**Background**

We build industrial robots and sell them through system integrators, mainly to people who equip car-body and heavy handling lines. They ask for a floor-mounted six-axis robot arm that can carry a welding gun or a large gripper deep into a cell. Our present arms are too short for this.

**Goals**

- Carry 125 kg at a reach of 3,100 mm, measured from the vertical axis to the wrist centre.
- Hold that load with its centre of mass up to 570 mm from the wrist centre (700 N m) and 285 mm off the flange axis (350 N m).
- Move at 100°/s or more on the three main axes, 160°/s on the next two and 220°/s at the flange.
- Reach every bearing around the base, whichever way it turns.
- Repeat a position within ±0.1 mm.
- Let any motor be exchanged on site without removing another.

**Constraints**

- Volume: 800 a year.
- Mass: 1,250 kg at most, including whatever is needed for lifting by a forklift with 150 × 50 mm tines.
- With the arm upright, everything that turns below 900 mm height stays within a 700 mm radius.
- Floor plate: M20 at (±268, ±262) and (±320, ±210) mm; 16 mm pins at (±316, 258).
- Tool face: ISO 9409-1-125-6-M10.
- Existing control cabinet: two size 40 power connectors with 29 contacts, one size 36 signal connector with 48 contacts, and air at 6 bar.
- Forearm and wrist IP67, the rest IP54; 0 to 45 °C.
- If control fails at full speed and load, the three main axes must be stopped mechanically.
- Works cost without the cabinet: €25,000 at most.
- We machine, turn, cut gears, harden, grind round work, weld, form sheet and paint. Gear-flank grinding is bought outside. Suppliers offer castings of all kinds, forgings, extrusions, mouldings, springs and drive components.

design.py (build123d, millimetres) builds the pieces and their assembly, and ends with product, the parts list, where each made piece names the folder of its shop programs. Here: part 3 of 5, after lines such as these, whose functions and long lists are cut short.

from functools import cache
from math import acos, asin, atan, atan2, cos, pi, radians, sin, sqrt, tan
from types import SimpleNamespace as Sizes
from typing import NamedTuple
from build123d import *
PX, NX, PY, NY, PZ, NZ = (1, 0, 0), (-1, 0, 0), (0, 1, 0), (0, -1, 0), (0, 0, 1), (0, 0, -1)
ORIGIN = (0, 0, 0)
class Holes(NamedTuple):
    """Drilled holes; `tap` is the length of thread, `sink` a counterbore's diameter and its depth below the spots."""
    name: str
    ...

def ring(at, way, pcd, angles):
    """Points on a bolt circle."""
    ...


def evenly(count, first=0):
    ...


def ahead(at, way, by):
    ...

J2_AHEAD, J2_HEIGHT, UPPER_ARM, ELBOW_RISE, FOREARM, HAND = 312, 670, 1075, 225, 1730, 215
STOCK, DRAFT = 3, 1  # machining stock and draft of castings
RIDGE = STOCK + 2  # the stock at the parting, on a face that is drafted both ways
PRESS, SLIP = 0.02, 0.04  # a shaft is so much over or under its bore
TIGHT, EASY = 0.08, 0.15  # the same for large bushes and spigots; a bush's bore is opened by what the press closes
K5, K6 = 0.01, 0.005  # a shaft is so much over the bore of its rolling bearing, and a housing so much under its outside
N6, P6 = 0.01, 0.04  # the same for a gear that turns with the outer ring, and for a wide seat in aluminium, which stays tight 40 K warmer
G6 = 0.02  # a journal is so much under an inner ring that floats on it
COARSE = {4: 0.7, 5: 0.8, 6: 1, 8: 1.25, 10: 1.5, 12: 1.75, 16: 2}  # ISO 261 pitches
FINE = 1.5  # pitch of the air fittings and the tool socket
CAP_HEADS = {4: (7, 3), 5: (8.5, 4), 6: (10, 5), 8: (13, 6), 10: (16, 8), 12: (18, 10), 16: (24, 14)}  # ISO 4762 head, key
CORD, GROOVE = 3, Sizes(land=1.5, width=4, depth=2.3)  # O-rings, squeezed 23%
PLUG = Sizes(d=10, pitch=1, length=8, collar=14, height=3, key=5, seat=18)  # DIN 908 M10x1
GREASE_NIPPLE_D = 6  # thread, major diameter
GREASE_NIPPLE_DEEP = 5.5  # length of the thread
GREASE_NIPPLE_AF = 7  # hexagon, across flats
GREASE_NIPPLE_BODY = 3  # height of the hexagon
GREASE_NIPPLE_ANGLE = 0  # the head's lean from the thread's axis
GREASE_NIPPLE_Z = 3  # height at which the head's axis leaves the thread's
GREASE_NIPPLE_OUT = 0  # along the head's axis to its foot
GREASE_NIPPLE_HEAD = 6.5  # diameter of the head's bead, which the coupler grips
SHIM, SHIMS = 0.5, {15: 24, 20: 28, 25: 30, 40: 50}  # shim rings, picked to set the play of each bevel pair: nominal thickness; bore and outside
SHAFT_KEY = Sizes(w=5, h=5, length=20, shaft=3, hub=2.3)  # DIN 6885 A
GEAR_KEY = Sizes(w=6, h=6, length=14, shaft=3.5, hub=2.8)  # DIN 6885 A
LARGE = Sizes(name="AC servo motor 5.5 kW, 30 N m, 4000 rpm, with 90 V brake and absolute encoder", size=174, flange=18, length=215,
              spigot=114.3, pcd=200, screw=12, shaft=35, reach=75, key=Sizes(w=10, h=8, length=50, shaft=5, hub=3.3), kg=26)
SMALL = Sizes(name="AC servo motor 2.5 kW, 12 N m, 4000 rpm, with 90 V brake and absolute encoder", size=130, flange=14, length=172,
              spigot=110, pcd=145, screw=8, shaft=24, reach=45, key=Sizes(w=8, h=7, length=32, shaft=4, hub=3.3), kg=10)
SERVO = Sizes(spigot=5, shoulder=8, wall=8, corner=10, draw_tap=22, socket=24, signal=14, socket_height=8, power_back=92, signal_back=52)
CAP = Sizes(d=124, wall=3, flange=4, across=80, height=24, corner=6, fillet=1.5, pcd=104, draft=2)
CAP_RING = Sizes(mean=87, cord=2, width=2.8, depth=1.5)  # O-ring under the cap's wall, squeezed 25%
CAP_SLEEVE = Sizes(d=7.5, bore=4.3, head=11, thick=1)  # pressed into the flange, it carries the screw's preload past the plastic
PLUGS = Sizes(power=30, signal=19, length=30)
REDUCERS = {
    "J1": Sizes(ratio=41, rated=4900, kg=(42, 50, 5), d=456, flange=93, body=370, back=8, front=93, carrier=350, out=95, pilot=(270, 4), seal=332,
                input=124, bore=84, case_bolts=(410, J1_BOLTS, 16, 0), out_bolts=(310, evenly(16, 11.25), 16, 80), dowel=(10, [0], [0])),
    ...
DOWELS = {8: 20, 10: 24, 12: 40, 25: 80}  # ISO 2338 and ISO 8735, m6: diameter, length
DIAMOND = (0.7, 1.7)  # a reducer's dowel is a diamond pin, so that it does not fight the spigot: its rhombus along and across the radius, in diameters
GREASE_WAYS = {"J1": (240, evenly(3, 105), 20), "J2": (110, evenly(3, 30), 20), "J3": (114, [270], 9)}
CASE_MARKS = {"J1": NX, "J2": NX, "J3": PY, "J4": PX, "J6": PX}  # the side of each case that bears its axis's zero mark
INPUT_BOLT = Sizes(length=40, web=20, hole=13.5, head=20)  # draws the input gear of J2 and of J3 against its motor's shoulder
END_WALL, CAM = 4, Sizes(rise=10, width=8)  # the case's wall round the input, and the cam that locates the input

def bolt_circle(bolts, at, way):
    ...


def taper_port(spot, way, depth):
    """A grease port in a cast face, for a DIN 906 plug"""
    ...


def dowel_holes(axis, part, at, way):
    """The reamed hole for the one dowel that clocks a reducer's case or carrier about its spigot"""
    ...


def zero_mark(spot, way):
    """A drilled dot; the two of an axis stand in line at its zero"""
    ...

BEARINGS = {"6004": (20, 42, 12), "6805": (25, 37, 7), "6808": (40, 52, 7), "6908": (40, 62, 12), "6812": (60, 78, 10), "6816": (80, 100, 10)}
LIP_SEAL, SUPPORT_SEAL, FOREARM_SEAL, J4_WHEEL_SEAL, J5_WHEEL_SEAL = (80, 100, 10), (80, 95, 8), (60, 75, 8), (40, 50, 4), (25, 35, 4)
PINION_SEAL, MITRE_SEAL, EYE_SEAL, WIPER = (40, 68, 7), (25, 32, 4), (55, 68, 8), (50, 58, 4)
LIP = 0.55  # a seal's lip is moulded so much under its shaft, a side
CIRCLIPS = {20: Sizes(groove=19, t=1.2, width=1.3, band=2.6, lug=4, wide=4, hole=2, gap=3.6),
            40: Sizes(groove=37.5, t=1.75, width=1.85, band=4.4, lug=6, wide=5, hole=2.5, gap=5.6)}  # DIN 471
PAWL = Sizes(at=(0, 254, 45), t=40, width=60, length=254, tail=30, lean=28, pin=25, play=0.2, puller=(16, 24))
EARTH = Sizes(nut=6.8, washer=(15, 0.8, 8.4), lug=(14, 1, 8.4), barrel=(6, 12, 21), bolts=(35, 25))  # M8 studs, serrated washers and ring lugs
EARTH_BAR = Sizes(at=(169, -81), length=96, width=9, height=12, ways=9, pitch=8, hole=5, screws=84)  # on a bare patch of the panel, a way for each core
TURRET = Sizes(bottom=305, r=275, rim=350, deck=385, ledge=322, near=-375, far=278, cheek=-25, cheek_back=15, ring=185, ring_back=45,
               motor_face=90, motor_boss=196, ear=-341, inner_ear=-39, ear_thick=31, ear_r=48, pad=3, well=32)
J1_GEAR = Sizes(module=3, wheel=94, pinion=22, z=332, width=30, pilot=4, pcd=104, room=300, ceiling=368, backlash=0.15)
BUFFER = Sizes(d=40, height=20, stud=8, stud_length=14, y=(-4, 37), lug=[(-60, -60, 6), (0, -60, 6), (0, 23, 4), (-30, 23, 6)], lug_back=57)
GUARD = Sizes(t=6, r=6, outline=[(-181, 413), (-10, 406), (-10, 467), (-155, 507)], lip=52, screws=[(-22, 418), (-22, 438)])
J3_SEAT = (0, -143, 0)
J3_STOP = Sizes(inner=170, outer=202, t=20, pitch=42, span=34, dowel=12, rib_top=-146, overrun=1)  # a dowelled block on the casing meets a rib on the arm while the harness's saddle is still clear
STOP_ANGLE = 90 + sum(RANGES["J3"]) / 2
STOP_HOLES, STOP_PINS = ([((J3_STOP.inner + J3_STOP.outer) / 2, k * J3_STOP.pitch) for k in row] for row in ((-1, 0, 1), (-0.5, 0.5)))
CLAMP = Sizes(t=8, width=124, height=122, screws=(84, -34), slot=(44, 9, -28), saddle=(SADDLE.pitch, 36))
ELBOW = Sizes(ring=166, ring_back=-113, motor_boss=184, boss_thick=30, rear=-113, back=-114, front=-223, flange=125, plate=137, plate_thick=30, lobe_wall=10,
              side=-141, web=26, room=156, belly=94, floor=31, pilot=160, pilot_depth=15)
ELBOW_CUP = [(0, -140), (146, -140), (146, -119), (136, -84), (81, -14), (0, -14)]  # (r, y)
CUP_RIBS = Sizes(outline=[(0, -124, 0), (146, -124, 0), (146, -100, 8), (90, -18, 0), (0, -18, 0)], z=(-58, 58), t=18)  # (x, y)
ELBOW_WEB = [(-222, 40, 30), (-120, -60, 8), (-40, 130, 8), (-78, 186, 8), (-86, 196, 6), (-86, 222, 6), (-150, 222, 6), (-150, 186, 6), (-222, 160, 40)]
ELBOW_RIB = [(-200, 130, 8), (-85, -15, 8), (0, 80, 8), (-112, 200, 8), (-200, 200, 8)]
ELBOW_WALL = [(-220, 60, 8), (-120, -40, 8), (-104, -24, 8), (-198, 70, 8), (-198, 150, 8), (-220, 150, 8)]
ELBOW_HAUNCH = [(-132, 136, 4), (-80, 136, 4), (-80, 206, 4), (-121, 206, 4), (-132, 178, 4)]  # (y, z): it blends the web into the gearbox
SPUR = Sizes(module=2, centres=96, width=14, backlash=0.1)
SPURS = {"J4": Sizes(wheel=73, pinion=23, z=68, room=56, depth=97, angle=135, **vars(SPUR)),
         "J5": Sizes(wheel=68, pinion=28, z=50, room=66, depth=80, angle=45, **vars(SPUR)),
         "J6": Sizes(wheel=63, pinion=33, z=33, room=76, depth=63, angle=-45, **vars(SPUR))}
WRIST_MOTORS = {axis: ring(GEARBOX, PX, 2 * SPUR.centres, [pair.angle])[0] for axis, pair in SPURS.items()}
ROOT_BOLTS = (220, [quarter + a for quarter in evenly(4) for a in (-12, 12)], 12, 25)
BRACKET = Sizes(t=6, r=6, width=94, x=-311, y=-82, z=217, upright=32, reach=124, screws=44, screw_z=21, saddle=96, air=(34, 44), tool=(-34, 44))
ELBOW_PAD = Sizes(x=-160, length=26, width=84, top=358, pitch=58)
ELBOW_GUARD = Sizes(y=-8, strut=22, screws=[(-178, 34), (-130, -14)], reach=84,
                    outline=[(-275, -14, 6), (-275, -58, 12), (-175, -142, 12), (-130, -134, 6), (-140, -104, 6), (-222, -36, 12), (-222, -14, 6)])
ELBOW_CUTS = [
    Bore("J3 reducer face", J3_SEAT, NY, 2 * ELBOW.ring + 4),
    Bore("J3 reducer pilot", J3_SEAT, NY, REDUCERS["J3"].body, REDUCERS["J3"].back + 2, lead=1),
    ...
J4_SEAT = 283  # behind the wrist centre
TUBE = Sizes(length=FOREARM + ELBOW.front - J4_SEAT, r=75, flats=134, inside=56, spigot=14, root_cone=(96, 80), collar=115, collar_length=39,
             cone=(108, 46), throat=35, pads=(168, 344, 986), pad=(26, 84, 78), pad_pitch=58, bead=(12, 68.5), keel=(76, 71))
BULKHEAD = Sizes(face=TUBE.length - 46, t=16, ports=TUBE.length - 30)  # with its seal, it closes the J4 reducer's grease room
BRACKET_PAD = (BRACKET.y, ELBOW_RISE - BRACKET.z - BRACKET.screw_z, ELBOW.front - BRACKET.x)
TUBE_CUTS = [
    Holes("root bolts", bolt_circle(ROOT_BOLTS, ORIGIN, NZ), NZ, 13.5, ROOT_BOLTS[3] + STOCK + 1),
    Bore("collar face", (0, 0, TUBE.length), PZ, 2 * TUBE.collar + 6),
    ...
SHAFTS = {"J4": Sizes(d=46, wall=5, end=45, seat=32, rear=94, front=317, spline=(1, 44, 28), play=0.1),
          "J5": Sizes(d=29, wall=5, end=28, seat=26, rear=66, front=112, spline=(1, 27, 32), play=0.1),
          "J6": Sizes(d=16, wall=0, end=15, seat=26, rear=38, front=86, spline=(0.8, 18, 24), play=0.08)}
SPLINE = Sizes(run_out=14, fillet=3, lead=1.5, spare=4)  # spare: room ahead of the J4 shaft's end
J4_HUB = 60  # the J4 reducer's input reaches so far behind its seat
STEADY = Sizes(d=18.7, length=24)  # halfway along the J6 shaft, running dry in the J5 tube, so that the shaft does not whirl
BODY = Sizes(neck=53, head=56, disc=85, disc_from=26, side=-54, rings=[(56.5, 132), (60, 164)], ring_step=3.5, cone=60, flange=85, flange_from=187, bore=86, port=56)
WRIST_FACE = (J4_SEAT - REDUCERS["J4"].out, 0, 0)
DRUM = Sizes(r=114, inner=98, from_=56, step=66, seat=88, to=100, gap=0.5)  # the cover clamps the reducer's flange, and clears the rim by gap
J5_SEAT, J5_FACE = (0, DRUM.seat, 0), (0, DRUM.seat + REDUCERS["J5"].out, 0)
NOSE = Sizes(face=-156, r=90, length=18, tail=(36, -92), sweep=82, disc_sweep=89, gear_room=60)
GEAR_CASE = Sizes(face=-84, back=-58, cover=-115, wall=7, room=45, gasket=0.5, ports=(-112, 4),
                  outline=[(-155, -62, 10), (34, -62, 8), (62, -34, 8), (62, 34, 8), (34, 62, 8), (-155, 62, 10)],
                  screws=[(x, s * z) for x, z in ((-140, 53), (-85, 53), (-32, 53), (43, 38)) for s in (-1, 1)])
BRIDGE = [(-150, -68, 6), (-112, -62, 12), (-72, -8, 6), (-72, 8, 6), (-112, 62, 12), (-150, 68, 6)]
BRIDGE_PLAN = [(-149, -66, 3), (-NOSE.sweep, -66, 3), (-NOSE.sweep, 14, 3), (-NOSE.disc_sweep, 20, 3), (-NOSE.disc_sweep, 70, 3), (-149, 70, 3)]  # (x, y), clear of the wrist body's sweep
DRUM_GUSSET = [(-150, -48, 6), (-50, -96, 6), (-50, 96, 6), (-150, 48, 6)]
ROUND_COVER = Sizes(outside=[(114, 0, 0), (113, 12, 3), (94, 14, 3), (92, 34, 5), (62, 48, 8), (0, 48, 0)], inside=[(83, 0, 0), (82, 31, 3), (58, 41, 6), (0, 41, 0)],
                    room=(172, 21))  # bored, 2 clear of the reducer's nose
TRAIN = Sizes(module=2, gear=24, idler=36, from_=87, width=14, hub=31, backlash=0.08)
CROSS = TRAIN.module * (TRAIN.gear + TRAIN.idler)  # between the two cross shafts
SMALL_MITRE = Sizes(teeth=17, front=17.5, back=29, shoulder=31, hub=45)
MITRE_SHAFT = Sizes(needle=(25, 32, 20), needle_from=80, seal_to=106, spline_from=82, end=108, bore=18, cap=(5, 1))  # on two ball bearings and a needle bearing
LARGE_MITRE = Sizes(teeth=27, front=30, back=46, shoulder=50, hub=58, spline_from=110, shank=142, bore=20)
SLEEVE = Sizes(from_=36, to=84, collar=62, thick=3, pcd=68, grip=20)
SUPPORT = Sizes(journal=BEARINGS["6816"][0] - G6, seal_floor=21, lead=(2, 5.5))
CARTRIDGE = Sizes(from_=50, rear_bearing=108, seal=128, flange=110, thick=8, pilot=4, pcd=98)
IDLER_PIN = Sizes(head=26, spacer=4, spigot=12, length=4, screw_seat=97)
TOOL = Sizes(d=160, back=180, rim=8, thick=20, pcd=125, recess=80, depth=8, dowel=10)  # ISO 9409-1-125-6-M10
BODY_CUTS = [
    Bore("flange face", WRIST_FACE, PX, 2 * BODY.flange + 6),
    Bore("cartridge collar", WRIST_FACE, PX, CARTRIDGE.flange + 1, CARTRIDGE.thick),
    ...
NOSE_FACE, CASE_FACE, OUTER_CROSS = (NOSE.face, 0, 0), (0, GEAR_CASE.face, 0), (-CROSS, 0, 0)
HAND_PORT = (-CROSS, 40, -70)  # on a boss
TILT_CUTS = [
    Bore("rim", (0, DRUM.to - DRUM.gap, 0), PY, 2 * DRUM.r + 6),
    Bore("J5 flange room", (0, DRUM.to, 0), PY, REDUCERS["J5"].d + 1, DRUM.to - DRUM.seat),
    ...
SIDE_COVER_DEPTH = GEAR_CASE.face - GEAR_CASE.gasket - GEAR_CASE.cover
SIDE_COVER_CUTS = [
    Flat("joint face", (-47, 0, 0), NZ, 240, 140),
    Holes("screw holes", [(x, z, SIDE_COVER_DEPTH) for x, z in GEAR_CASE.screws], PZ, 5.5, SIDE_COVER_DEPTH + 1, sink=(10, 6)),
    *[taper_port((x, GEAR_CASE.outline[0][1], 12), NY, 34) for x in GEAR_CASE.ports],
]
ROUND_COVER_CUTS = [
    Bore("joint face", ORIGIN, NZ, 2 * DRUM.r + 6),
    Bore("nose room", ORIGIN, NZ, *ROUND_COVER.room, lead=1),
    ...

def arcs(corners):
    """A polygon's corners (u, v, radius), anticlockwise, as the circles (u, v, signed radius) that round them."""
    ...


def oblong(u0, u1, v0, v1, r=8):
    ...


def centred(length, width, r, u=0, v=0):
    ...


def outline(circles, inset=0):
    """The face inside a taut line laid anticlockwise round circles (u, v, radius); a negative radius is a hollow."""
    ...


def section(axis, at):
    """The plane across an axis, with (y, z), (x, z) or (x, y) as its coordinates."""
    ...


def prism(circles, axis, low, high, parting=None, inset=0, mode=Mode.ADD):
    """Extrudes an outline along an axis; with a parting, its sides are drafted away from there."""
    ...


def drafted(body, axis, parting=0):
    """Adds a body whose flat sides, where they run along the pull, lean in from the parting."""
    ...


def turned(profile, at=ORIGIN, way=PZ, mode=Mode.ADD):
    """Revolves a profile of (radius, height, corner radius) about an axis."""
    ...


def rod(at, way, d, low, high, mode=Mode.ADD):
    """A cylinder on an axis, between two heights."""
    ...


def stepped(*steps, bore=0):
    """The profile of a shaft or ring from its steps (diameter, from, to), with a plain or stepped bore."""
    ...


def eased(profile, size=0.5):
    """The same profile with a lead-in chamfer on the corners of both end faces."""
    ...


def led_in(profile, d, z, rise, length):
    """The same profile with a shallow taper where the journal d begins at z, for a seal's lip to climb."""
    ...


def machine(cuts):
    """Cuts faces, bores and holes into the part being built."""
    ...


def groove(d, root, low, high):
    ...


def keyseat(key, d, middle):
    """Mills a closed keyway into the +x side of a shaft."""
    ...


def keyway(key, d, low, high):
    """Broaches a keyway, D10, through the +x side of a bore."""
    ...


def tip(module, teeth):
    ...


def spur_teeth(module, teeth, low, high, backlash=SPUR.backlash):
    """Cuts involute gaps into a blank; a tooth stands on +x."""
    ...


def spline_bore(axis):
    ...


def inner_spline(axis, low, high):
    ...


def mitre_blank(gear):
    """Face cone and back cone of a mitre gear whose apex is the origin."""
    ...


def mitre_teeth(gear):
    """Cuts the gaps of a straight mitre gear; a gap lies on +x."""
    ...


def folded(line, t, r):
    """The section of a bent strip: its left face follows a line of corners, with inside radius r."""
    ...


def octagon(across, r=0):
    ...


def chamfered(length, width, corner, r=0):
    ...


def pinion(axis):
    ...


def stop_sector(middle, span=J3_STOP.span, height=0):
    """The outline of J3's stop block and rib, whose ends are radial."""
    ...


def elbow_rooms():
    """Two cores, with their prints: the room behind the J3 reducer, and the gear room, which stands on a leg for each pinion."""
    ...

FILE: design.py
@cache
def elbow_casting():
    """Parted on x = 0. Web and rib are thickest at the motor plate's back, where the mould meets a core."""
    e, stop = ELBOW, stop_sector(STOP_ANGLE)
    with BuildPart() as casing:
        drafted(rod(ORIGIN, PY, 2 * e.ring, J3_SEAT[1] - 2 * STOCK, e.ring_back, Mode.PRIVATE), "X")
        turned(ELBOW_CUP, way=PY)
        drafted(prism(centred(e.motor_boss, e.motor_boss - 16, 12), "Y", -e.boss_thick, RIDGE, mode=Mode.PRIVATE), "X")
        for z in CUP_RIBS.z:
            drafted(prism(arcs(CUP_RIBS.outline), "Z", z - CUP_RIBS.t / 2, z + CUP_RIBS.t / 2, mode=Mode.PRIVATE), "X")
        prism([(0, ELBOW_RISE, e.flange + 2)], "X", e.front - STOCK, e.back, 0)
        prism(centred(2 * e.plate, 2 * e.plate - 4, 22, 0, ELBOW_RISE), "X", e.rear - e.plate_thick, e.back, 0)
        for axis, at in WRIST_MOTORS.items():
            lobe, end = SPURS[axis].room / 2 + e.lobe_wall, SPURS[axis].depth + e.lobe_wall
            prism(centred(SMALL.size - 1, SMALL.size - 1, 22, *at[1:]), "X", e.back - 1, e.rear + STOCK, e.front)
            turned([(0, 10), (lobe + 12, 10), (lobe + 1, 60), (lobe, end, 6), (0, end)], at, NX)
        drafted(prism(arcs(ELBOW_WEB), "Y", e.side, e.side + e.web, mode=Mode.PRIVATE), "X", e.back)
        drafted(prism(arcs(ELBOW_RIB), "Y", -e.web, -1, mode=Mode.PRIVATE), "X", e.back)
        drafted(prism(arcs(ELBOW_WALL), "Y", e.side + 12, -4, mode=Mode.PRIVATE), "X")
        prism(arcs(ELBOW_HAUNCH), "X", e.front + 5, e.rear - 10, 0)
        drafted(prism([(-100, *stop[1][1:]), *stop[1:3], (-100, *stop[2][1:])], "Y", J3_SEAT[1] - RIDGE + 1, e.ring_back - 5, inset=-4, mode=Mode.PRIVATE), "X")  # pad of the stop block
        prism(centred(ELBOW_PAD.width, 30, 3, 0, ELBOW_PAD.top - 15), "X", ELBOW_PAD.x - ELBOW_PAD.length / 2, e.rear - e.plate_thick + 1, 0)
        add(elbow_rooms(), mode=Mode.SUBTRACT)
    return casing.part


def make_elbow_casing():
    with BuildPart() as casing:
        add(elbow_casting())
        machine(ELBOW_CUTS)
    return casing.part


STOP_CUTS = [Holes("bolt holes", [(*spot, J3_STOP.t) for spot in STOP_HOLES], PZ, 13, J3_STOP.t + 5),
             Holes("dowel holes", [(*spot, J3_STOP.t) for spot in STOP_PINS], PZ, J3_STOP.dowel, J3_STOP.t + 6, ream=True)]


def make_stop_block():
    with BuildPart() as block:
        prism(stop_sector(0), "Z", 0, J3_STOP.t)
        machine(STOP_CUTS)
    return block.part


def make_elbow_guard():
    g = ELBOW_GUARD
    with BuildPart() as guard:
        with BuildSketch():
            add(outline(arcs(g.outline)))
            with Locations(*g.screws):
                with PolarLocations(g.reach / 2, 1, 225):
                    SlotCenterToCenter(g.reach, g.strut)
                Circle(4.5, mode=Mode.SUBTRACT)
        extrude(amount=GUARD.t)
    return guard.part


def make_j4_pinion():
    return pinion("J4")


def make_j5_pinion():
    return pinion("J5")


def make_j6_pinion():
    return pinion("J6")


# The three wheels run on each other, between a bearing in the casing and one in the forearm; z from the motor face
WHEEL_TEETH = {axis: (tip(pair.module, pair.wheel), pair.z, pair.z + pair.width) for axis, pair in SPURS.items()}
WHEEL_SEALS = {"J5": 63, "J4": 81}  # floors of the seats for the seals that keep the grease out of the shafts
ROOT_BEARING = ELBOW.rear - ELBOW.front - TUBE.spigot
WHEEL_PROFILES = {
    "J6": eased(stepped((25 + K5, 24, 31), (28, 31, 33), WHEEL_TEETH["J6"], (28, 47, 50), (25 + K5, 50, 64), bore=SHAFTS["J6"].end)),
    "J5": eased(stepped(WHEEL_TEETH["J5"], (43, 64, 68), (40 + K5, 68, 92),
                        bore=[(37 - N6, 50, 57), (J5_WHEEL_SEAL[1], 57, WHEEL_SEALS["J5"]), (SHAFTS["J5"].end, WHEEL_SEALS["J5"], 92)])),
    "J4": eased(stepped(WHEEL_TEETH["J4"], (65, 82, ROOT_BEARING), (60 + K5, ROOT_BEARING, 126),
                        bore=[(52 - N6, 68, 75), (J4_WHEEL_SEAL[1], 75, WHEEL_SEALS["J4"]), (SHAFTS["J4"].end, WHEEL_SEALS["J4"], 126)])),
}


def wheel(axis):
    heights = [z for _, z in WHEEL_PROFILES[axis]]
    with BuildPart() as gear:
        turned(WHEEL_PROFILES[axis])
        spur_teeth(SPUR.module, SPURS[axis].wheel, *WHEEL_TEETH[axis][1:])
        keyway(SHAFT_KEY, SHAFTS[axis].end, min(heights), max(heights))
    return gear.part


def make_j4_wheel():
    return wheel("J4")


def make_j5_wheel():
    return wheel("J5")


def make_j6_wheel():
    return wheel("J6")


def shaft_length(axis):
    return FOREARM + ELBOW.rear - SHAFTS[axis].rear - SHAFTS[axis].front

def shaft_neck(axis):
    """The neck behind the spline, for the hob to run out in: radius, from, to."""
    module, teeth, splined = SHAFTS[axis].spline
    to = shaft_length(axis) - splined
    return module * (teeth / 2 - 1.25) - 0.1, to - SPLINE.run_out - 2 * SPLINE.fillet, to


def shaft_profile(axis):
    s, length = SHAFTS[axis], shaft_length(axis)
    r, seat, bore = s.d / 2, (s.end + PRESS) / 2, s.wall and s.d / 2 - s.wall
    return [(bore, 0), (seat - 0.5, 0), (seat, 0.5), (seat, s.seat), (r, s.seat), (r, length - SPLINE.lead), (r - SPLINE.lead, length), (bore, length)]


def drive_shaft(axis):
    s, length = SHAFTS[axis], shaft_length(axis)
    (module, teeth, _), (root, low, high), fillet_r = s.spline, shaft_neck(axis), SPLINE.fillet
    with BuildPart() as shaft:
        turned(shaft_profile(axis))
        turned([(root, low, fillet_r), (s.d, low), (s.d, high), (root, high, fillet_r)], mode=Mode.SUBTRACT)
        keyseat(SHAFT_KEY, s.end, s.seat / 2)
        spur_teeth(module, teeth, high - fillet_r - 1, length, s.play)
    return shaft.part


def make_j4_drive_shaft():
    return drive_shaft("J4")


def make_j5_drive_shaft():
    return drive_shaft("J5")


def make_j6_drive_shaft():
    return drive_shaft("J6")


STEADY_PROFILE = eased(stepped((STEADY.d, 0, STEADY.length), bore=SHAFTS["J6"].d + 2 * SLIP), 0.4)


def make_steady_bush():
    with BuildPart() as bush:
        turned(STEADY_PROFILE)
    return bush.part


def forearm_room():
    t, mouth = TUBE, REDUCERS["J4"].body / 2 - STOCK
    with BuildPart() as room:
        turned([(0, -70), (t.throat, -70), (t.throat, 20), (t.inside - 8, 28), (t.inside - 8, 110), (t.inside, 140), (t.inside, t.length - 95, 30),
                (t.inside + 16, BULKHEAD.face - BULKHEAD.t, 5), (t.throat, BULKHEAD.face - BULKHEAD.t), (t.throat, BULKHEAD.face), (mouth, BULKHEAD.face, 8),
                (mouth, t.length + 70), (0, t.length + 70)])
    return room.part


@cache
def forearm_casting():
    t, flange = TUBE, ROOT_BOLTS[3]
    collar = t.length - t.collar_length
    with BuildPart() as forearm:
        with BuildSketch(Plane.XY.offset(flange)):
            SlotOverall(2 * t.r, t.flats, rotation=90)
            Rectangle(2 * t.bead[1], t.bead[0])  # a bead along each cheek
        extrude(amount=collar - flange)
        prism(oblong(0, t.keel[1], flange, collar), "X", -t.keel[0] / 2, t.keel[0] / 2, 0)  # and a flat keel
        turned([(0, -t.spigot - STOCK), (ELBOW.pilot / 2 + STOCK, -t.spigot - STOCK), (ELBOW.pilot / 2 + STOCK, -STOCK), (ELBOW.flange, -STOCK),
                (ELBOW.flange, flange + STOCK), (t.root_cone[0] - STOCK, flange + STOCK, 3), (t.r + 3, flange + 20, 40), (t.flats / 2 - 1, t.root_cone[1]), (0, t.root_cone[1])])
        turned([(0, collar - t.cone[1] - 8), (t.flats / 2 - 1, collar - t.cone[1] - 8), (t.cone[0], collar), (t.collar, collar, 3), (t.collar, t.length + STOCK), (0, t.length + STOCK)])
        for z in t.pads:
            prism(oblong(-t.pad[2], -40, z - t.pad[0] / 2, z + t.pad[0] / 2, 3), "X", -t.pad[1] / 2, t.pad[1] / 2, 0)
        prism(centred(26, BRACKET.screws + 24, 6, *BRACKET_PAD[1:]), "X", BRACKET_PAD[0], -t.inside, 0)
        add(forearm_room(), mode=Mode.SUBTRACT)
    return forearm.part


def make_forearm():
    with BuildPart() as forearm:
        add(forearm_casting())
        machine(TUBE_CUTS)
    return forearm.part


# ======== Wrist ========

def body_room():
    with BuildPart() as room:
        rod(ORIGIN, PX, BODY.bore - 2 * STOCK, 0, WRIST_FACE[0] + 50)
        turned([(0, -100), (BODY.port / 2 - STOCK, -100), (BODY.port / 2 - STOCK, -34), (42, -34, 4), (42, 100), (0, 100)], way=PY)
    return room.part


@cache
def body_casting():
    b, face = BODY, J5_FACE[1] + STOCK
    with BuildPart() as body:
        turned([(0, 0), (b.neck, 0), *[corner for r, x in b.rings for corner in ((r - b.ring_step, x, 1.5), (r, x, 0.5))], (b.cone, b.flange_from - STOCK, 1.5),
                (b.flange, b.flange_from - STOCK), (b.flange, WRIST_FACE[0] + STOCK), (0, WRIST_FACE[0] + STOCK)], way=PX)
        turned([(0, b.side - STOCK), (b.head - 8, b.side - STOCK), (b.head, b.side + 10, 8), (b.head, b.disc_from - 6, 5), (b.disc, b.disc_from, 5), (b.disc, face), (0, face)], way=PY)
        add(body_room(), mode=Mode.SUBTRACT)
    return body.part


def make_wrist_body():
    with BuildPart() as body:
        add(body_casting())
        machine(BODY_CUTS)
    return body.part


def tilt_rooms():
    """Two cores, with their prints: one through both cheeks on the J5 axis, and an elbow for the outer cross shaft and its mitre gear."""
    bore, way, sleeve, mitre = REDUCERS["J5"].body / 2 - STOCK, SUPPORT_SEAL[0] / 2, BODY.port / 2 - STOCK, NOSE.gear_room / 2 - STOCK
    with BuildPart() as rooms:
        drafted(turned([(0, -130), (way, -130), (way, 10), (bore, DRUM.from_ - 1), (bore, 150), (0, 150)], way=PY, mode=Mode.PRIVATE), "Z")
        drafted(turned([(0, -130), (sleeve, -130), (sleeve, -16), (sleeve - 4, -8), (sleeve - 4, 52, 12), (0, 52)], OUTER_CROSS, PY, Mode.PRIVATE), "Z")
        drafted(rod(NOSE_FACE, PX, 2 * mitre, -45, 36, Mode.PRIVATE), "Z")
    return rooms.part


@cache
def tilt_casting():
    """Parted on z = 0."""
    d, n = DRUM, NOSE
    with BuildPart() as housing:
        prism(arcs(BRIDGE), "Y", GEAR_CASE.face, d.seat)
        prism(arcs(BRIDGE_PLAN), "Z", -n.r, n.r, 0, mode=Mode.INTERSECT)
        for body in (turned([(0, d.from_), (d.inner, d.from_), (d.inner + 3, d.step - 2, 3), (d.r, d.step, 4), (d.r, d.to + RIDGE), (0, d.to + RIDGE)], way=PY, mode=Mode.PRIVATE),
                     turned([(0, n.face - RIDGE), (n.r, n.face - RIDGE), (n.r, n.face + n.length + 4, 6), (n.r - 18, n.face + n.length + 14, 10), n.tail, (0, n.tail[1])], way=PX, mode=Mode.PRIVATE),
                     prism(arcs(GEAR_CASE.outline), "Y", GEAR_CASE.face - RIDGE + 1, GEAR_CASE.back, mode=Mode.PRIVATE),
                     prism(arcs(DRUM_GUSSET), "Y", d.from_ + 3, d.seat - 5, mode=Mode.PRIVATE)):
            drafted(body, "Z")
        prism([(*HAND_PORT[:2], PLUG.seat / 2 + 3)], "Z", HAND_PORT[2], HAND_PORT[2] + 24, 0)
        add(tilt_rooms(), mode=Mode.SUBTRACT)
    return housing.part


def make_tilt_housing():
    with BuildPart() as housing:
        add(tilt_casting())
        machine(TILT_CUTS)
    return housing.part


GEAR_ROOM = [(-CROSS, 0, 29), (-CROSS / 2, -1, GEAR_CASE.room - 3), (0, 0, GEAR_CASE.room), (-CROSS / 2, 1, GEAR_CASE.room - 3)]


@cache
def side_cover_casting():
    with BuildPart() as cover:
        prism(arcs(GEAR_CASE.outline), "Z", -STOCK, SIDE_COVER_DEPTH, SIDE_COVER_DEPTH)
        fillet(cover.edges().group_by(Axis.Z)[-1], 2)
        prism(GEAR_ROOM, "Z", -STOCK, SIDE_COVER_DEPTH - GEAR_CASE.wall, -STOCK, mode=Mode.SUBTRACT)
    return cover.part


def make_side_cover():
    with BuildPart() as cover:
        add(side_cover_casting())
        machine(SIDE_COVER_CUTS)
    return cover.part


@cache
def round_cover_casting():
    c = ROUND_COVER
    with BuildPart() as cover:
        turned([(c.outside[0][0], -STOCK), *c.outside[1:], *c.inside[:0:-1], (c.inside[0][0], -STOCK)])
    return cover.part


def make_round_cover():
    with BuildPart() as cover:
        add(round_cover_casting())
        machine(ROUND_COVER_CUTS)
    return cover.part


CARTRIDGE_FLANGE = (WRIST_FACE[0] - CARTRIDGE.thick, WRIST_FACE[0] + CARTRIDGE.pilot)
CARTRIDGE_PROFILE = eased(stepped((BODY.bore - SLIP, CARTRIDGE.from_, CARTRIDGE_FLANGE[0]), (CARTRIDGE.flange - SLIP, *CARTRIDGE_FLANGE), bore=[
    (62 - K6, CARTRIDGE.from_, CARTRIDGE.from_ + 12), (56, CARTRIDGE.from_ + 12, CARTRIDGE.rear_bearing), (62 - K6, CARTRIDGE.rear_bearing, CARTRIDGE.rear_bearing + 12),
    (64, CARTRIDGE.rear_bearing + 12, CARTRIDGE.seal), (PINION_SEAL[1], CARTRIDGE.seal, CARTRIDGE.seal + 8), (70, CARTRIDGE.seal + 8, CARTRIDGE_FLANGE[1])]))
CARTRIDGE_CUTS = [Holes("screw holes", ring((0, 0, CARTRIDGE_FLANGE[1]), PZ, CARTRIDGE.pcd, evenly(4, 45)), PZ, 5.5, 13, sink=(9.5, 6))]
SLEEVE_BORE = [(42 - K6, SLEEVE.from_, SLEEVE.from_ + 12), (37, SLEEVE.from_ + 12, SLEEVE.to - 12), (42 - K6, SLEEVE.to - 12, SLEEVE.to)]
TRUNNION_STEPS = stepped((BODY.port - SLIP, SLEEVE.from_, -BODY.side), (SUPPORT.journal, -BODY.side, SLEEVE.to), bore=SLEEVE_BORE)
TRUNNION_PROFILE = led_in(eased(TRUNNION_STEPS), SUPPORT.journal, -BODY.side, *SUPPORT.lead)
TRUNNION_GROOVE = (BODY.port, BODY.port - 2 * GROOVE.depth, 44, 44 + GROOVE.width)  # diameter, root, from, to
TRUNNION_TRACK = SLEEVE.to - SUPPORT.seal_floor  # where the lip seal begins
TRUNNION_CUTS = [Holes("screw holes", ring((0, 0, SLEEVE.to), PZ, SLEEVE.pcd, evenly(4, 45)), PZ, 5.5, 31, sink=(9.5, SLEEVE.to + BODY.side - SLEEVE.grip))]
SLEEVE_PROFILE = eased(stepped((BODY.port + 2 * PRESS, SLEEVE.from_, SLEEVE.to - SLEEVE.thick), (SLEEVE.collar, SLEEVE.to - SLEEVE.thick, SLEEVE.to), bore=SLEEVE_BORE))
TRAIN_TO = TRAIN.from_ + TRAIN.width
CROSS_END = TRAIN_TO + 4
CROSS_KEY = (SLEEVE.to + TRAIN_TO) / 2
CROSS_SEAT, MITRE_SEAT, PINION_SEAT = (BEARINGS[name][0] + K5 for name in ("6004", "6805", "6908"))
CROSS_CLIP, PINION_CLIP = TRAIN_TO + SHIM, CARTRIDGE.rear_bearing + 12 + SHIM  # what one shim gains, that under the circlip loses
CROSS_SHAFT_PROFILE = [(0, SMALL_MITRE.front), *mitre_blank(SMALL_MITRE), (13, SMALL_MITRE.back), (13, SLEEVE.from_ - SHIM), (CROSS_SEAT / 2, SLEEVE.from_ - SHIM),
                       (CROSS_SEAT / 2, CROSS_END - 0.5), (9.5, CROSS_END), (0, CROSS_END)]
SMALL_MITRE_PROFILE = [(SHAFTS["J6"].end / 2, SMALL_MITRE.front), *mitre_blank(SMALL_MITRE), (14, SMALL_MITRE.back), (14, SMALL_MITRE.hub - SHIM),
                       (SHAFTS["J6"].end / 2 + 0.5, SMALL_MITRE.hub - SHIM), (SHAFTS["J6"].end / 2, SMALL_MITRE.hub - SHIM - 0.5)]
MITRE_RACE, NEEDLE_SEAT, BEVEL_SEAT = MITRE_SHAFT.needle[0], MITRE_SHAFT.needle[1] - PRESS, BEARINGS["6805"][1] - N6
MITRE_SHAFT_PROFILE = [*mitre_blank(SMALL_MITRE), (14, SMALL_MITRE.back), (14, SMALL_MITRE.shoulder - SHIM), (MITRE_SEAT / 2, SMALL_MITRE.shoulder - SHIM),
                       (MITRE_SEAT / 2, SMALL_MITRE.hub + 1), (MITRE_RACE / 2, SMALL_MITRE.hub + 1), (MITRE_RACE / 2, MITRE_SHAFT.end - 1.5), (MITRE_RACE / 2 - 0.7, MITRE_SHAFT.end),
                       (spline_bore("J6") / 2 + 2, MITRE_SHAFT.end), (spline_bore("J6") / 2, MITRE_SHAFT.end - 2), (spline_bore("J6") / 2, MITRE_SHAFT.spline_from),
                       (MITRE_SHAFT.bore / 2, MITRE_SHAFT.spline_from), (MITRE_SHAFT.bore / 2, SMALL_MITRE.front + 0.5), (MITRE_SHAFT.bore / 2 + 0.5, SMALL_MITRE.front)]
BEVEL_PINION_BORE = [(BEVEL_SEAT, LARGE_MITRE.front + 0.5, SMALL_MITRE.hub), (34, SMALL_MITRE.hub, MITRE_SHAFT.needle_from - 2), (NEEDLE_SEAT, MITRE_SHAFT.needle_from, MITRE_SHAFT.seal_to),
                     (30, MITRE_SHAFT.seal_to, LARGE_MITRE.spline_from), (spline_bore("J5"), LARGE_MITRE.spline_from, LARGE_MITRE.shank - 2.5)]
BEVEL_PINION_PROFILE = [*mitre_blank(LARGE_MITRE), (23, LARGE_MITRE.back), (23, LARGE_MITRE.shoulder - SHIM), (PINION_SEAT / 2, LARGE_MITRE.shoulder - SHIM),
                        (PINION_SEAT / 2, LARGE_MITRE.shank - 2), (19, LARGE_MITRE.shank), (spline_bore("J5") / 2 + 2.5, LARGE_MITRE.shank),
                        *[(d / 2, z) for d, *ends in BEVEL_PINION_BORE for z in ends][::-1], (19, LARGE_MITRE.front)]
BEVEL_WHEEL_PROFILE = [(LARGE_MITRE.bore / 2, LARGE_MITRE.front), *mitre_blank(LARGE_MITRE), (20, LARGE_MITRE.back), (20, LARGE_MITRE.hub - SHIM),
                       (LARGE_MITRE.bore / 2 + 0.5, LARGE_MITRE.hub - SHIM), (LARGE_MITRE.bore / 2, LARGE_MITRE.hub - SHIM - 0.5)]
TRAIN_GEAR_PROFILE = eased(stepped((TRAIN.hub, SLEEVE.to, TRAIN.from_), (tip(TRAIN.module, TRAIN.gear), TRAIN.from_, TRAIN_TO), bore=20 - PRESS), 0.3)
IDLER_FROM = SLEEVE.to + IDLER_PIN.spacer
IDLER_PROFILE = eased(stepped((tip(TRAIN.module, TRAIN.idler), TRAIN.from_, TRAIN_TO), bore=[(37, TRAIN.from_, IDLER_FROM), (42 - N6, IDLER_FROM, TRAIN_TO)]), 0.3)
IDLER_PIN_PROFILE = eased(stepped((IDLER_PIN.spigot - SLIP, SLEEVE.to - IDLER_PIN.length, SLEEVE.to), (IDLER_PIN.head, SLEEVE.to, IDLER_FROM), (CROSS_SEAT, IDLER_FROM, CROSS_END - 1),
                                  bore=[(8.5, SLEEVE.to - IDLER_PIN.length, IDLER_PIN.screw_seat), (14, IDLER_PIN.screw_seat, CROSS_END - 1)]), 0.3)


def circlip_groove(d, low):
    groove(d, CIRCLIPS[d].groove, low, low + CIRCLIPS[d].width)


def make_wrist_cartridge():
    with BuildPart() as cartridge:
        turned(CARTRIDGE_PROFILE)
        machine(CARTRIDGE_CUTS)
    return cartridge.part


def make_wrist_trunnion():
    with BuildPart() as trunnion:
        turned(TRUNNION_PROFILE)
        groove(*TRUNNION_GROOVE)
        machine(TRUNNION_CUTS)
    return trunnion.part


def make_bearing_sleeve():
    with BuildPart() as sleeve:
        turned(SLEEVE_PROFILE)
    return sleeve.part


def make_bevel_pinion():
    with BuildPart() as gear:
        turned(BEVEL_PINION_PROFILE)
        circlip_groove(40, PINION_CLIP)
        mitre_teeth(LARGE_MITRE)
        inner_spline("J5", LARGE_MITRE.spline_from, LARGE_MITRE.shank)
    return gear.part


def make_bevel_wheel():
    with BuildPart() as gear:
        turned(BEVEL_WHEEL_PROFILE)
        mitre_teeth(LARGE_MITRE)
        keyway(GEAR_KEY, LARGE_MITRE.bore, LARGE_MITRE.front, LARGE_MITRE.hub)
    return gear.part


def make_mitre_gear():
    with BuildPart() as gear:
        turned(SMALL_MITRE_PROFILE)
        mitre_teeth(SMALL_MITRE)
        keyway(SHAFT_KEY, SHAFTS["J6"].end, SMALL_MITRE.front, SMALL_MITRE.hub)
    return gear.part


def make_mitre_shaft():
    with BuildPart() as shaft:
        turned(MITRE_SHAFT_PROFILE)
        mitre_teeth(SMALL_MITRE)
        inner_spline("J6", MITRE_SHAFT.spline_from, MITRE_SHAFT.end)
    return shaft.part


def make_cross_shaft():
    with BuildPart() as shaft:
        turned(CROSS_SHAFT_PROFILE)
        circlip_groove(20, CROSS_CLIP)
        mitre_teeth(SMALL_MITRE)
        keyseat(GEAR_KEY, 20, CROSS_KEY)
    return shaft.part


def make_train_gear():
    with BuildPart() as gear:
        turned(TRAIN_GEAR_PROFILE)
        spur_teeth(TRAIN.module, TRAIN.gear, TRAIN.from_, TRAIN_TO, TRAIN.backlash)
        keyway(GEAR_KEY, 20, SLEEVE.to, TRAIN_TO)
    return gear.part


def make_idler_gear():
    with BuildPart() as gear:
        turned(IDLER_PROFILE)
        spur_teeth(TRAIN.module, TRAIN.idler, TRAIN.from_, TRAIN_TO, TRAIN.backlash)
    return gear.part


def make_idler_pin():
    with BuildPart() as pin:
        turned(IDLER_PIN_PROFILE)
        circlip_groove(20, IDLER_FROM + 12)
    return pin.part


TOOL_PROFILE = eased(stepped((TOOL.back, 0, TOOL.thick - TOOL.rim), (TOOL.d, TOOL.thick - TOOL.rim, TOOL.thick),
                             bore=[(REDUCERS["J6"].pilot[0], 0, 5), (40, 5, TOOL.thick - TOOL.depth), (TOOL.recess, TOOL.thick - TOOL.depth, TOOL.thick)]), 1)
TOOL_CUTS = [
    Holes("carrier screws", bolt_circle(REDUCERS["J6"].out_bolts, (0, 0, TOOL.thick), PZ), PZ, 9, TOOL.thick + 1, sink=(14, 9)),
    Holes("tool threads", ring((0, 0, TOOL.thick), PZ, TOOL.pcd, evenly(6)), PZ, 10, TOOL.thick + 7, tap=TOOL.thick + 4),
    Holes("tool dowel", ring((0, 0, TOOL.thick), PZ, TOOL.pcd, [270]), PZ, TOOL.dowel, 12, ream=True),
    dowel_holes("J6", "carrier", ORIGIN, PZ)._replace(way=NZ),  # blind, so that the dowel is shut in
    zero_mark((TOOL.back / 2, 0, (TOOL.thick - TOOL.rim) / 2), PX),
]


def make_tool_flange():
    with BuildPart() as flange:
        turned(TOOL_PROFILE)
        machine(TOOL_CUTS)
    return flange.part


def make_cover_gasket():
    with BuildPart() as gasket:
        prism(arcs(GEAR_CASE.outline), "Z", 0, GEAR_CASE.gasket)
        prism(GEAR_ROOM, "Z", 0, GEAR_CASE.gasket, mode=Mode.SUBTRACT)
        with Locations(*GEAR_CASE.screws):
            Hole(2.75)
    return gasket.part


CAP_GROOVE = stepped((CAP_RING.mean + CAP_RING.width, 0, CAP_RING.depth), bore=CAP_RING.mean - CAP_RING.width)


def cap_dome(inset, low, high, mode=Mode.ADD):
    loft([section("Z", z) * outline(octagon(CAP.across, CAP.corner), inset + z * tan(radians(CAP.draft))) for z in (low, high)], ruled=True, mode=mode)


def make_encoder_cap():
    with BuildPart() as cap:
        turned([(0, 0), (CAP.d / 2, 0), (CAP.d / 2 - 0.1, CAP.flange, 1), (0, CAP.flange)])
        cap_dome(0, 0, CAP.height)
        cap_dome(CAP.wall, 0, CAP.height - CAP.wall, Mode.SUBTRACT)
        _, flange, ceiling, _ = cap.faces().filter_by(Plane.XY).sort_by(Axis.Z)
        fillet(flange.inner_wires()[0].edges() + ceiling.edges(), CAP.fillet)
        turned(CAP_GROOVE, mode=Mode.SUBTRACT)
        with PolarLocations(CAP.pcd / 2, 4, 45):
            Hole(CAP_SLEEVE.d / 2)
    return cap.part


BRACKET_LINE = [(BRACKET.t, BRACKET.upright), (BRACKET.t, 0), (BRACKET.reach, 0)]
BRACKET_CUTS = [Holes("saddle screws", [(s * CLAMP.saddle[0] / 2, BRACKET.saddle, -BRACKET.t) for s in (-1, 1)], NZ, 6, BRACKET.t + 6, tap=BRACKET.t + 3),
                Holes("air port", [(*BRACKET.air, 0)], PZ, 12, BRACKET.t + 8, tap=BRACKET.t + 3, pitch=FINE),
                Holes("tool socket", [(*BRACKET.tool, 0)], PZ, 16, BRACKET.t + 8, tap=BRACKET.t + 3, pitch=FINE)]


def make_cable_bracket():
    """An angle: its upright lies on y = 0, the top of its shelf on z = 0."""
    with BuildPart() as bracket:
        prism(folded(BRACKET_LINE, BRACKET.t, BRACKET.r), "X", -BRACKET.width / 2, BRACKET.width / 2)
        with BuildSketch(Plane.XZ):
            with Locations((0, BRACKET.screw_z)), GridLocations(BRACKET.screws, 0, 2, 1):
                Circle(3.3)
        extrude(amount=-BRACKET.t, mode=Mode.SUBTRACT)
        machine(BRACKET_CUTS)
    return bracket.part


# ======== Bought parts ========

def face_groove(spigot, z, way):
    inner = spigot + 2 * GROOVE.land
    turned(stepped((inner + 2 * GROOVE.width, 0, GROOVE.depth), bore=inner), (0, 0, z), way, Mode.SUBTRACT)


def fitted_key(key, d, middle):
    with BuildSketch(Plane((d / 2 - key.shaft, 0, middle), x_dir=PZ, z_dir=PX), mode=Mode.PRIVATE) as slot:
        SlotOverall(key.length, key.w)
    extrude(slot.sketch, key.h)


def hexagon(across):
    return arcs([p[:2] for p in ring(ORIGIN, PZ, across / cos(pi / 6), evenly(6))])


def motor_sockets(m):
    """Power and encoder socket, on the motor's +x side."""
    return [(m.size / 2 + SERVO.socket_height, 0, m.length - back) for back in (SERVO.power_back, SERVO.signal_back)]


def cap_threads(m):
    return Holes("cap screws", ring((0, 0, m.length), PZ, CAP.pcd, evenly(4, 45)), PZ, 4, 10, tap=10)


def draw_thread(m):
    return Holes("draw bolt", [(0, 0, -m.reach)], NZ, m.screw, SERVO.draw_tap, tap=SERVO.draw_tap)


def motor_housing(m):
    with BuildPart() as housing:
        prism(chamfered(m.size, m.size, SERVO.corner), "Z", 0, m.flange)
        prism(octagon(m.size), "Z", m.flange, m.length)
        rod(ORIGIN, PZ, m.spigot - SLIP, -SERVO.spigot, 0)
        for at, d in zip(motor_sockets(m), (SERVO.socket, SERVO.signal)):
            rod(at, NX, d, 0, SERVO.socket_height + 1)
        turned(stepped((m.shaft + 6.1, -SERVO.spigot, m.flange + 6), (m.size - 2 * SERVO.wall, m.flange + 6, m.length - 14), (20.1, m.length - 14, m.length)), mode=Mode.SUBTRACT)
        face_groove(m.spigot, 0, PZ)
        machine([Holes("flange holes", ring(ORIGIN, PZ, m.pcd, evenly(4, 45)), NZ, m.screw * 1.125, m.flange + 1), cap_threads(m)])
    return housing.part


def motor_stator(m):
    with BuildPart() as stator:
        turned(stepped((m.size - 2 * SERVO.wall, m.flange + 10, m.length - 58), bore=m.size / 2 + 2))
    return stator.part


def motor_rotor(m):
    with BuildPart() as rotor:
        turned(eased(stepped((m.shaft - PRESS, -m.reach, -SERVO.shoulder), (m.shaft + 6, -SERVO.shoulder, m.flange + 6.1), (m.size / 2, m.flange + 6.1, m.length - 58),
                             (30, m.length - 58, m.length - 14.1), (20, m.length - 14.1, m.length + 6))))
        fitted_key(m.key, m.shaft, -(m.reach + SERVO.shoulder) / 2)
        machine([draw_thread(m)])
    return rotor.part


def motor_brake(m):
    with BuildPart() as brake:
        turned(stepped((m.size - 40, m.length - 52, m.length - 40), (m.size - 28, m.length - 40, m.length - 14), bore=31))
    return brake.part


def motor_encoder(m):
    """The encoder's board on its stand, with the reading chip."""
    with BuildPart() as encoder:
        turned(stepped((62, m.length, m.length + 11), bore=[(54, m.length, m.length + 9), (0, m.length + 9, m.length + 11)]))
        prism(centred(14, 14, 0), "Z", m.length + 11, m.length + 13)
        prism(centred(6, 20, 0, 20), "Z", m.length + 11, m.length + 17)
    return encoder.part


def reducer_holes(r, part):
    """Bolt holes of a reducer's case or carrier, seen from the face that is bolted on."""
    bolts, at, way = (r.case_bolts, ORIGIN, NZ) if part == "case" else (r.out_bolts, (0, 0, r.out), PZ if r.out > 0 else NZ)
    d, grip = bolts[2:]
    if not grip:
        return Holes("threads", bolt_circle(bolts, at, way), way, d, 2 * d, tap=2 * d)
    back = tuple(-Vector(way))
    return Holes("bolt holes", bolt_circle(bolts, ahead(at, back, grip), PZ), back, d * 1.1, grip + 1, sink=(CAP_HEADS[d][0] + 1, 0))


def reducer_dowels(axis, part):
    z = 0 if part == "case" else REDUCERS[axis].out
    return dowel_holes(axis, part, (0, 0, z), PZ)._replace(way=PZ if z > 0 else NZ)


MOTOR_FACES = {"J2": TURRET.cheek - TURRET.motor_face, "J3": J3_SEAT[1]}  # of the two motors that carry their reducer's input gear
J6_OUTLET = taper_port((REDUCERS["J6"].d / 2, 0, 12), PX, 33)
J3_OUTLET = taper_port((0, -GREASE_WAYS["J3"][0] / 2, REDUCERS["J3"].out + REDUCERS["J3"].pilot[1]), PZ, 14)
J6_ANVIL_WAY = taper_port((0, 0, REDUCERS["J6"].out + REDUCERS["J6"].pilot[1]), PZ, 14)  # a drift backs the input through it while the mitre gear is pressed on
CARRIER_PORTS = {"J3": [J3_OUTLET], "J6": [J6_ANVIL_WAY]}


def grease_ways(axis):
    if axis not in GREASE_WAYS:
        return []
    r, (pcd, angles, d) = REDUCERS[axis], GREASE_WAYS[axis]
    return [Holes("grease ways", ring((0, 0, -r.back), PZ, pcd, angles), NZ, d, r.back + r.out + r.pilot[1] + 1)]


def reducer_case(axis):
    r = REDUCERS[axis]
    marks = [zero_mark(ahead((0, 0, r.flange - 8), CASE_MARKS[axis], r.d / 2), CASE_MARKS[axis])] if axis in CASE_MARKS else []
    wall, nose = (-r.back, r.body) if r.out > 0 else (r.front - END_WALL, r.carrier + 8)
    access = Holes("key holes", bolt_circle(r.out_bolts, (0, 0, wall), PZ), NZ, CAP_HEADS[r.out_bolts[2]][0] + 1, END_WALL + 1)
    with BuildPart() as case:
        turned(eased(stepped((r.body - EASY, -r.back, 0), (r.d, 0, r.flange), *[(nose, r.flange, r.front)] * (r.front > r.flange), bore=r.carrier + 0.1)))
        turned(stepped((r.carrier + 2, wall, wall + END_WALL), bore=r.input + 0.1))
        face_groove(r.body, 0, PZ)
        machine([reducer_holes(r, "case"), reducer_dowels(axis, "case"), *marks, *[access] * (r.out_bolts[3] > 0), *grease_ways(axis), *[J6_OUTLET] * (axis == "J6")])
    return case.part


def reducer_carrier(axis):
    r = REDUCERS[axis]
    pilot, height = r.pilot
    with BuildPart() as carrier:
        if r.out > 0:
            turned(eased(stepped((r.carrier, END_WALL + 0.5 - r.back, r.out), *[(pilot - EASY, r.out, r.out + height)] * (height > 0), bore=r.bore)))
            rod(ORIGIN, PZ, r.input + 0.1, -r.back, r.out - 8, Mode.SUBTRACT)
        else:
            turned(eased(stepped((pilot - EASY, r.out - height, r.out), (r.carrier, r.out, r.front - END_WALL - 0.5))))
            turned(stepped((r.input + 8, r.out - height, r.out + 7), (r.input + 0.1, r.out + 7, r.front)), mode=Mode.SUBTRACT)
        if axis not in MOTOR_FACES:
            rod((0, 0, r.flange / 2), PZ, r.input + CAM.rise + 0.1, -0.05, CAM.width + 0.05, Mode.SUBTRACT)
        if height < 0:
            rod(ORIGIN, PZ, pilot, r.out + height, r.out, Mode.SUBTRACT)
        face_groove(r.seal, r.out, NZ if r.out > 0 else PZ)
        machine([reducer_holes(r, "carrier"), reducer_dowels(axis, "carrier"), *grease_ways(axis), *CARRIER_PORTS.get(axis, [])])
    return carrier.part


J1_INPUT_END = TURRET.bottom - J1_GEAR.z - J1_GEAR.pilot
J1_INPUT_THREADS = Holes("gear screws", ring((0, 0, J1_INPUT_END), PZ, J1_GEAR.pcd, evenly(6)), NZ, 8, 16, tap=16)

def reducer_input(axis):
    r = REDUCERS[axis]
    end = r.out - 8.1 if r.out > 0 else r.front
    with BuildPart() as shaft:
        if axis == "J1":
            turned(stepped((r.input - SLIP, J1_INPUT_END, end), bore=r.bore))
            machine([J1_INPUT_THREADS])
        elif axis in MOTOR_FACES:  # a keyed socket for the motor's shaft, and a seat for the draw bolt
            b, mouth, floor = INPUT_BOLT, MOTOR_FACES[axis] + SERVO.shoulder, MOTOR_FACES[axis] + LARGE.reach + 2
            turned(eased(stepped((r.input, mouth, end), bore=[(LARGE.shaft, mouth, floor), (b.hole, floor, floor + b.web), (b.head, floor + b.web, end)])))
            keyway(LARGE.key, LARGE.shaft, mouth, floor)
        elif axis == "J4":  # a splined hub for the outer drive shaft, which is also the track of the bulkhead's seal
            floor = J4_SEAT - SHAFTS["J4"].front + SPLINE.spare
            turned(eased(stepped((r.input, -J4_HUB, end), bore=[(spline_bore("J4"), -J4_HUB, floor), (r.bore, floor, end)]), SPLINE.lead))
            inner_spline("J4", -J4_HUB, floor)
        else:  # a keyed stub for a bevel gear
            apex, gear, to, d, key = ((-DRUM.seat, LARGE_MITRE, LARGE_MITRE.hub, LARGE_MITRE.bore, GEAR_KEY) if axis == "J5" else
                                      (NOSE.face + CROSS, SMALL_MITRE, SMALL_MITRE.hub, SHAFTS["J6"].end, SHAFT_KEY))
            turned(eased(stepped((d + PRESS, apex + gear.front + 1, apex + to), (r.input, apex + to, end))))
            fitted_key(key, d, apex + (gear.front + to) / 2)
        if axis not in MOTOR_FACES:
            turned(stepped((r.input + CAM.rise, 0, CAM.width), bore=r.input - 2), (0, 0, r.flange / 2))
    return shaft.part


def disc(d, height, bore=0):
    """A washer, dowel, cell or other plain round part, standing on z = 0."""
    with BuildPart() as part:
        turned(eased(stepped((d, 0, height), bore=bore), 0.3))
    return part.part


def diamond_pin(d):
    """The round half lies under z = 0; the other is relieved along x."""
    half, (a, b) = DOWELS[d] / 2, (d * share / 2 for share in DIAMOND)
    with BuildPart() as pin:
        rod(ORIGIN, PZ, d - G6, 0, half)
        prism(arcs([(a, 0), (0, b), (-a, 0), (0, -b)]), "Z", 0, half, mode=Mode.INTERSECT)
        rod(ORIGIN, PZ, d, -half, 0)
    return pin.part


def pull_dowel():
    (d, depth), length = PAWL.puller, DOWELS[PAWL.pin]
    with BuildPart() as pin:
        turned(eased(stepped((PAWL.pin, 0, length), bore=[(0, 0, length - depth), (d - COARSE[d], length - depth, length)]), 1))
    return pin.part


def keyed_shim(bore, key):
    with BuildPart() as shim:
        add(disc(SHIMS[bore], SHIM, bore + EASY))
        keyway(key, bore, 0, SHIM)
    return shim.part


def bearing_ring(name, which):
    bore, outside, width = BEARINGS[name]
    inner, outer, race = [bore + share * (outside - bore) for share in (0.3, 0.7, 0.16)]
    track = lambda play, face: [(inner + play, face, width / 3 + play), (race + play, width / 3 + play, 2 * width / 3 - play), (inner + play, 2 * width / 3 - play, width - face)]
    with BuildPart() as part:
        turned(stepped(*track(0, 0), bore=bore) if which == "inner" else stepped((outside, 0, width), bore=[(outer, 0, 0.4), *track(0.06, 0.4), (outer, width - 0.4, width)]))
    return part.part


def needle_bearing(bore, outside, width):
    return disc(outside, width, bore + SLIP)


def lip_seal(bore, outside, width):
    """Its open side, toward +z, faces the grease."""
    section_ = [(0.93, 0), (1, 0.1), (1, 0.9), (0.93, 1), (0.72, 1), (0.72, 0.28), (0.3, 0.28), (0.36, 0.8), (0.25, 0.95), (0, 0.72), (0.2, 0.28), (0.22, 0)]
    with BuildPart() as seal:
        turned([(bore / 2 + (a * (outside - bore) / 2 if a else -LIP), b * width) for a, b in section_])
    return seal.part


def o_ring(mean, cord=CORD):
    with BuildPart() as seal:
        Torus(mean / 2, cord / 2)
    return seal.part


def circlip(d):
    c = CIRCLIPS[d]
    inner, across = c.groove / 2, (c.gap + c.wide) / 2
    with BuildPart() as clip:
        with BuildSketch() as flat:
            with Locations((0, 0.2 * c.band)):
                Circle(inner + 0.8 * c.band)
            with Locations((-across, -0.6 * inner), (across, -0.6 * inner)):
                Rectangle(c.wide, inner + c.lug, align=(Align.CENTER, Align.MAX))
            Circle(inner + c.lug, mode=Mode.INTERSECT)
            Circle(inner, mode=Mode.SUBTRACT)
            Rectangle(c.gap, inner + 2 * c.lug, align=(Align.CENTER, Align.MAX), mode=Mode.SUBTRACT)
            fillet(flat.vertices(), 0.15 * c.band)
            with Locations(*[(side * across, -sqrt((inner + c.lug - c.hole) ** 2 - across**2)) for side in (-1, 1)]):
                Circle(c.hole / 2, mode=Mode.SUBTRACT)
        extrude(amount=c.t)
    return clip.part


def parallel_key(key):
    with BuildPart() as part:
        with BuildSketch():
            SlotOverall(key.length, key.w)
        extrude(amount=key.h)
    return part.part


@cache
def headed(d, length, head, height, key):
    """A screw or plug with a hexagon socket."""
    with BuildPart() as screw:
        turned(eased(stepped((d, -length, 0), (head, 0, height)), min(0.1 * d, 0.6)))
        prism(hexagon(key), "Z", 0.45 * height, height, mode=Mode.SUBTRACT)
    return screw.part


def headless(size, point):
    """A set screw or taper plug, below z = 0."""
    with BuildPart() as screw:
        turned(eased(stepped((size.d, -size.length, 0)), point))
        prism(hexagon(size.key), "Z", -size.length / 2, 0, mode=Mode.SUBTRACT)
    return screw.part


def cap_sleeve():
    s = CAP_SLEEVE
    with BuildPart() as sleeve:
        turned(eased(stepped((s.d + TIGHT, 0, CAP.flange), (s.head, CAP.flange, CAP.flange + s.thick), bore=s.bore), 0.2))
    return sleeve.part


def hex_part(across, height, bore=0, thread=0, length=0, nose=0):
    """A nut, or a bolt or fitting with its thread toward -z."""
    with BuildPart() as part:
        prism(hexagon(across), "Z", 0, height)
        if thread:
            rod(ORIGIN, PZ, thread, -length, height + nose)
        if bore:
            rod(ORIGIN, PZ, bore, -length, height + nose, Mode.SUBTRACT)
    return part.part


def make_grease_nipple_nipple():
    lean = radians(GREASE_NIPPLE_ANGLE)
    along = (sin(lean), 0, cos(lean))
    with BuildPart() as nipple:
        Cylinder(GREASE_NIPPLE_D / 2, GREASE_NIPPLE_DEEP, align=(Align.CENTER, Align.CENTER, Align.MAX))
        chamfer(nipple.edges().group_by(Axis.Z)[0], 0.6)
        with BuildSketch():
            RegularPolygon(GREASE_NIPPLE_AF / 2, 6, major_radius=False, rotation=30)  # a flat faces +x
        extrude(amount=GREASE_NIPPLE_BODY)
        with BuildSketch(Plane(origin=(0, 0, GREASE_NIPPLE_Z), x_dir=(along[2], 0, -along[0]), z_dir=(0, -1, 0))):  # half the head
            f = GREASE_NIPPLE_OUT
            Polygon((0, 0), (3, 0), (3, f), (2.45, f + 1.4), (2.45, f + 2.8), (GREASE_NIPPLE_HEAD / 2, f + 3.8), (GREASE_NIPPLE_HEAD / 2, f + 4.9), (1.6, f + 7.5), (0, f + 7.5), align=None)
        revolve(axis=Axis((0, 0, GREASE_NIPPLE_Z), along))
        with Locations(Plane(origin=(0, 0, GREASE_NIPPLE_Z), x_dir=(along[2], 0, -along[0]), z_dir=along).offset(GREASE_NIPPLE_OUT + 7.5)):
            Cylinder(1, 1, mode=Mode.SUBTRACT)
            with Locations((0, 0, -0.9)):
                Sphere(0.9)  # the ball that closes it
        with Locations((0, 0, -GREASE_NIPPLE_DEEP)):
            Cylinder(1.25, GREASE_NIPPLE_DEEP + GREASE_NIPPLE_Z, align=(Align.CENTER, Align.CENTER, Align.MIN), mode=Mode.SUBTRACT)
    return nipple.part


def sealing_cap():
    height, t = MITRE_SHAFT.cap
    with BuildPart() as cap:
        turned(eased(stepped((MITRE_SHAFT.bore + TIGHT, 0, height), bore=[(MITRE_SHAFT.bore - 2 * t, 0, height - t), (0, height - t, height)]), 0.3))
    return cap.part


def ring_lug():
    (outside, t, bore), (d, start, end) = EARTH.lug, EARTH.barrel
    with BuildPart() as lug:
        prism([(0, 0, outside / 2), (start, 0, d / 2 - 1)], "Z", 0, t)
        rod((0, 0, d / 2 - 0.3), PX, d, start, end)
        Hole(bore / 2)
    return lug.part


def buffer():
    with BuildPart() as part:
        turned(eased(stepped((BUFFER.stud, -BUFFER.stud_length, 0), (BUFFER.d, 0, BUFFER.height)), 1))
    return part.part


def motor_plug(d, socket):
    with BuildPart() as plug:
        turned(eased(stepped((d, 1 - SERVO.socket_height, 6), (d - 6, 6, PLUGS.length), bore=[(socket, 1 - SERVO.socket_height, 0), (0, 0, PLUGS.length)])))
    return plug.part


EARTH_WAYS = [((k - (EARTH_BAR.ways - 1) / 2) * EARTH_BAR.pitch, 0, EARTH_BAR.height / 2) for k in range(EARTH_BAR.ways)]


def earth_bar():
    """With the heads of its clamping screws."""
    b = EARTH_BAR
    with BuildPart() as bar:
        prism(centred(b.length, b.width, 0), "Z", 0, b.height)
        for way in EARTH_WAYS:
            rod(way, PZ, b.pitch - 1.5, b.height / 2, b.height / 2 + 3)
            rod(way, PY, b.hole, -b.width, b.width, Mode.SUBTRACT)
        with GridLocations(b.screws, 0, 2, 1):
            Hole(2.25)
    return bar.part


def panel_socket(s):
    with BuildPart() as socket:
        prism(centred(s.flange, s.flange, 4), "Z", 0, s.t)
        turned(stepped((s.hole - 0.5, -s.inside, 0), (s.d, 0, s.height), bore=[(0, -s.inside, s.t + 1), (s.d - 5, s.t + 1, s.height)]))
        prism(centred(4, 3, 0, s.d / 2 - 3), "Z", s.t, s.height)  # the key
        with GridLocations(s.pitch, s.pitch, 2, 2):
            Hole(2.2)
    return socket.part
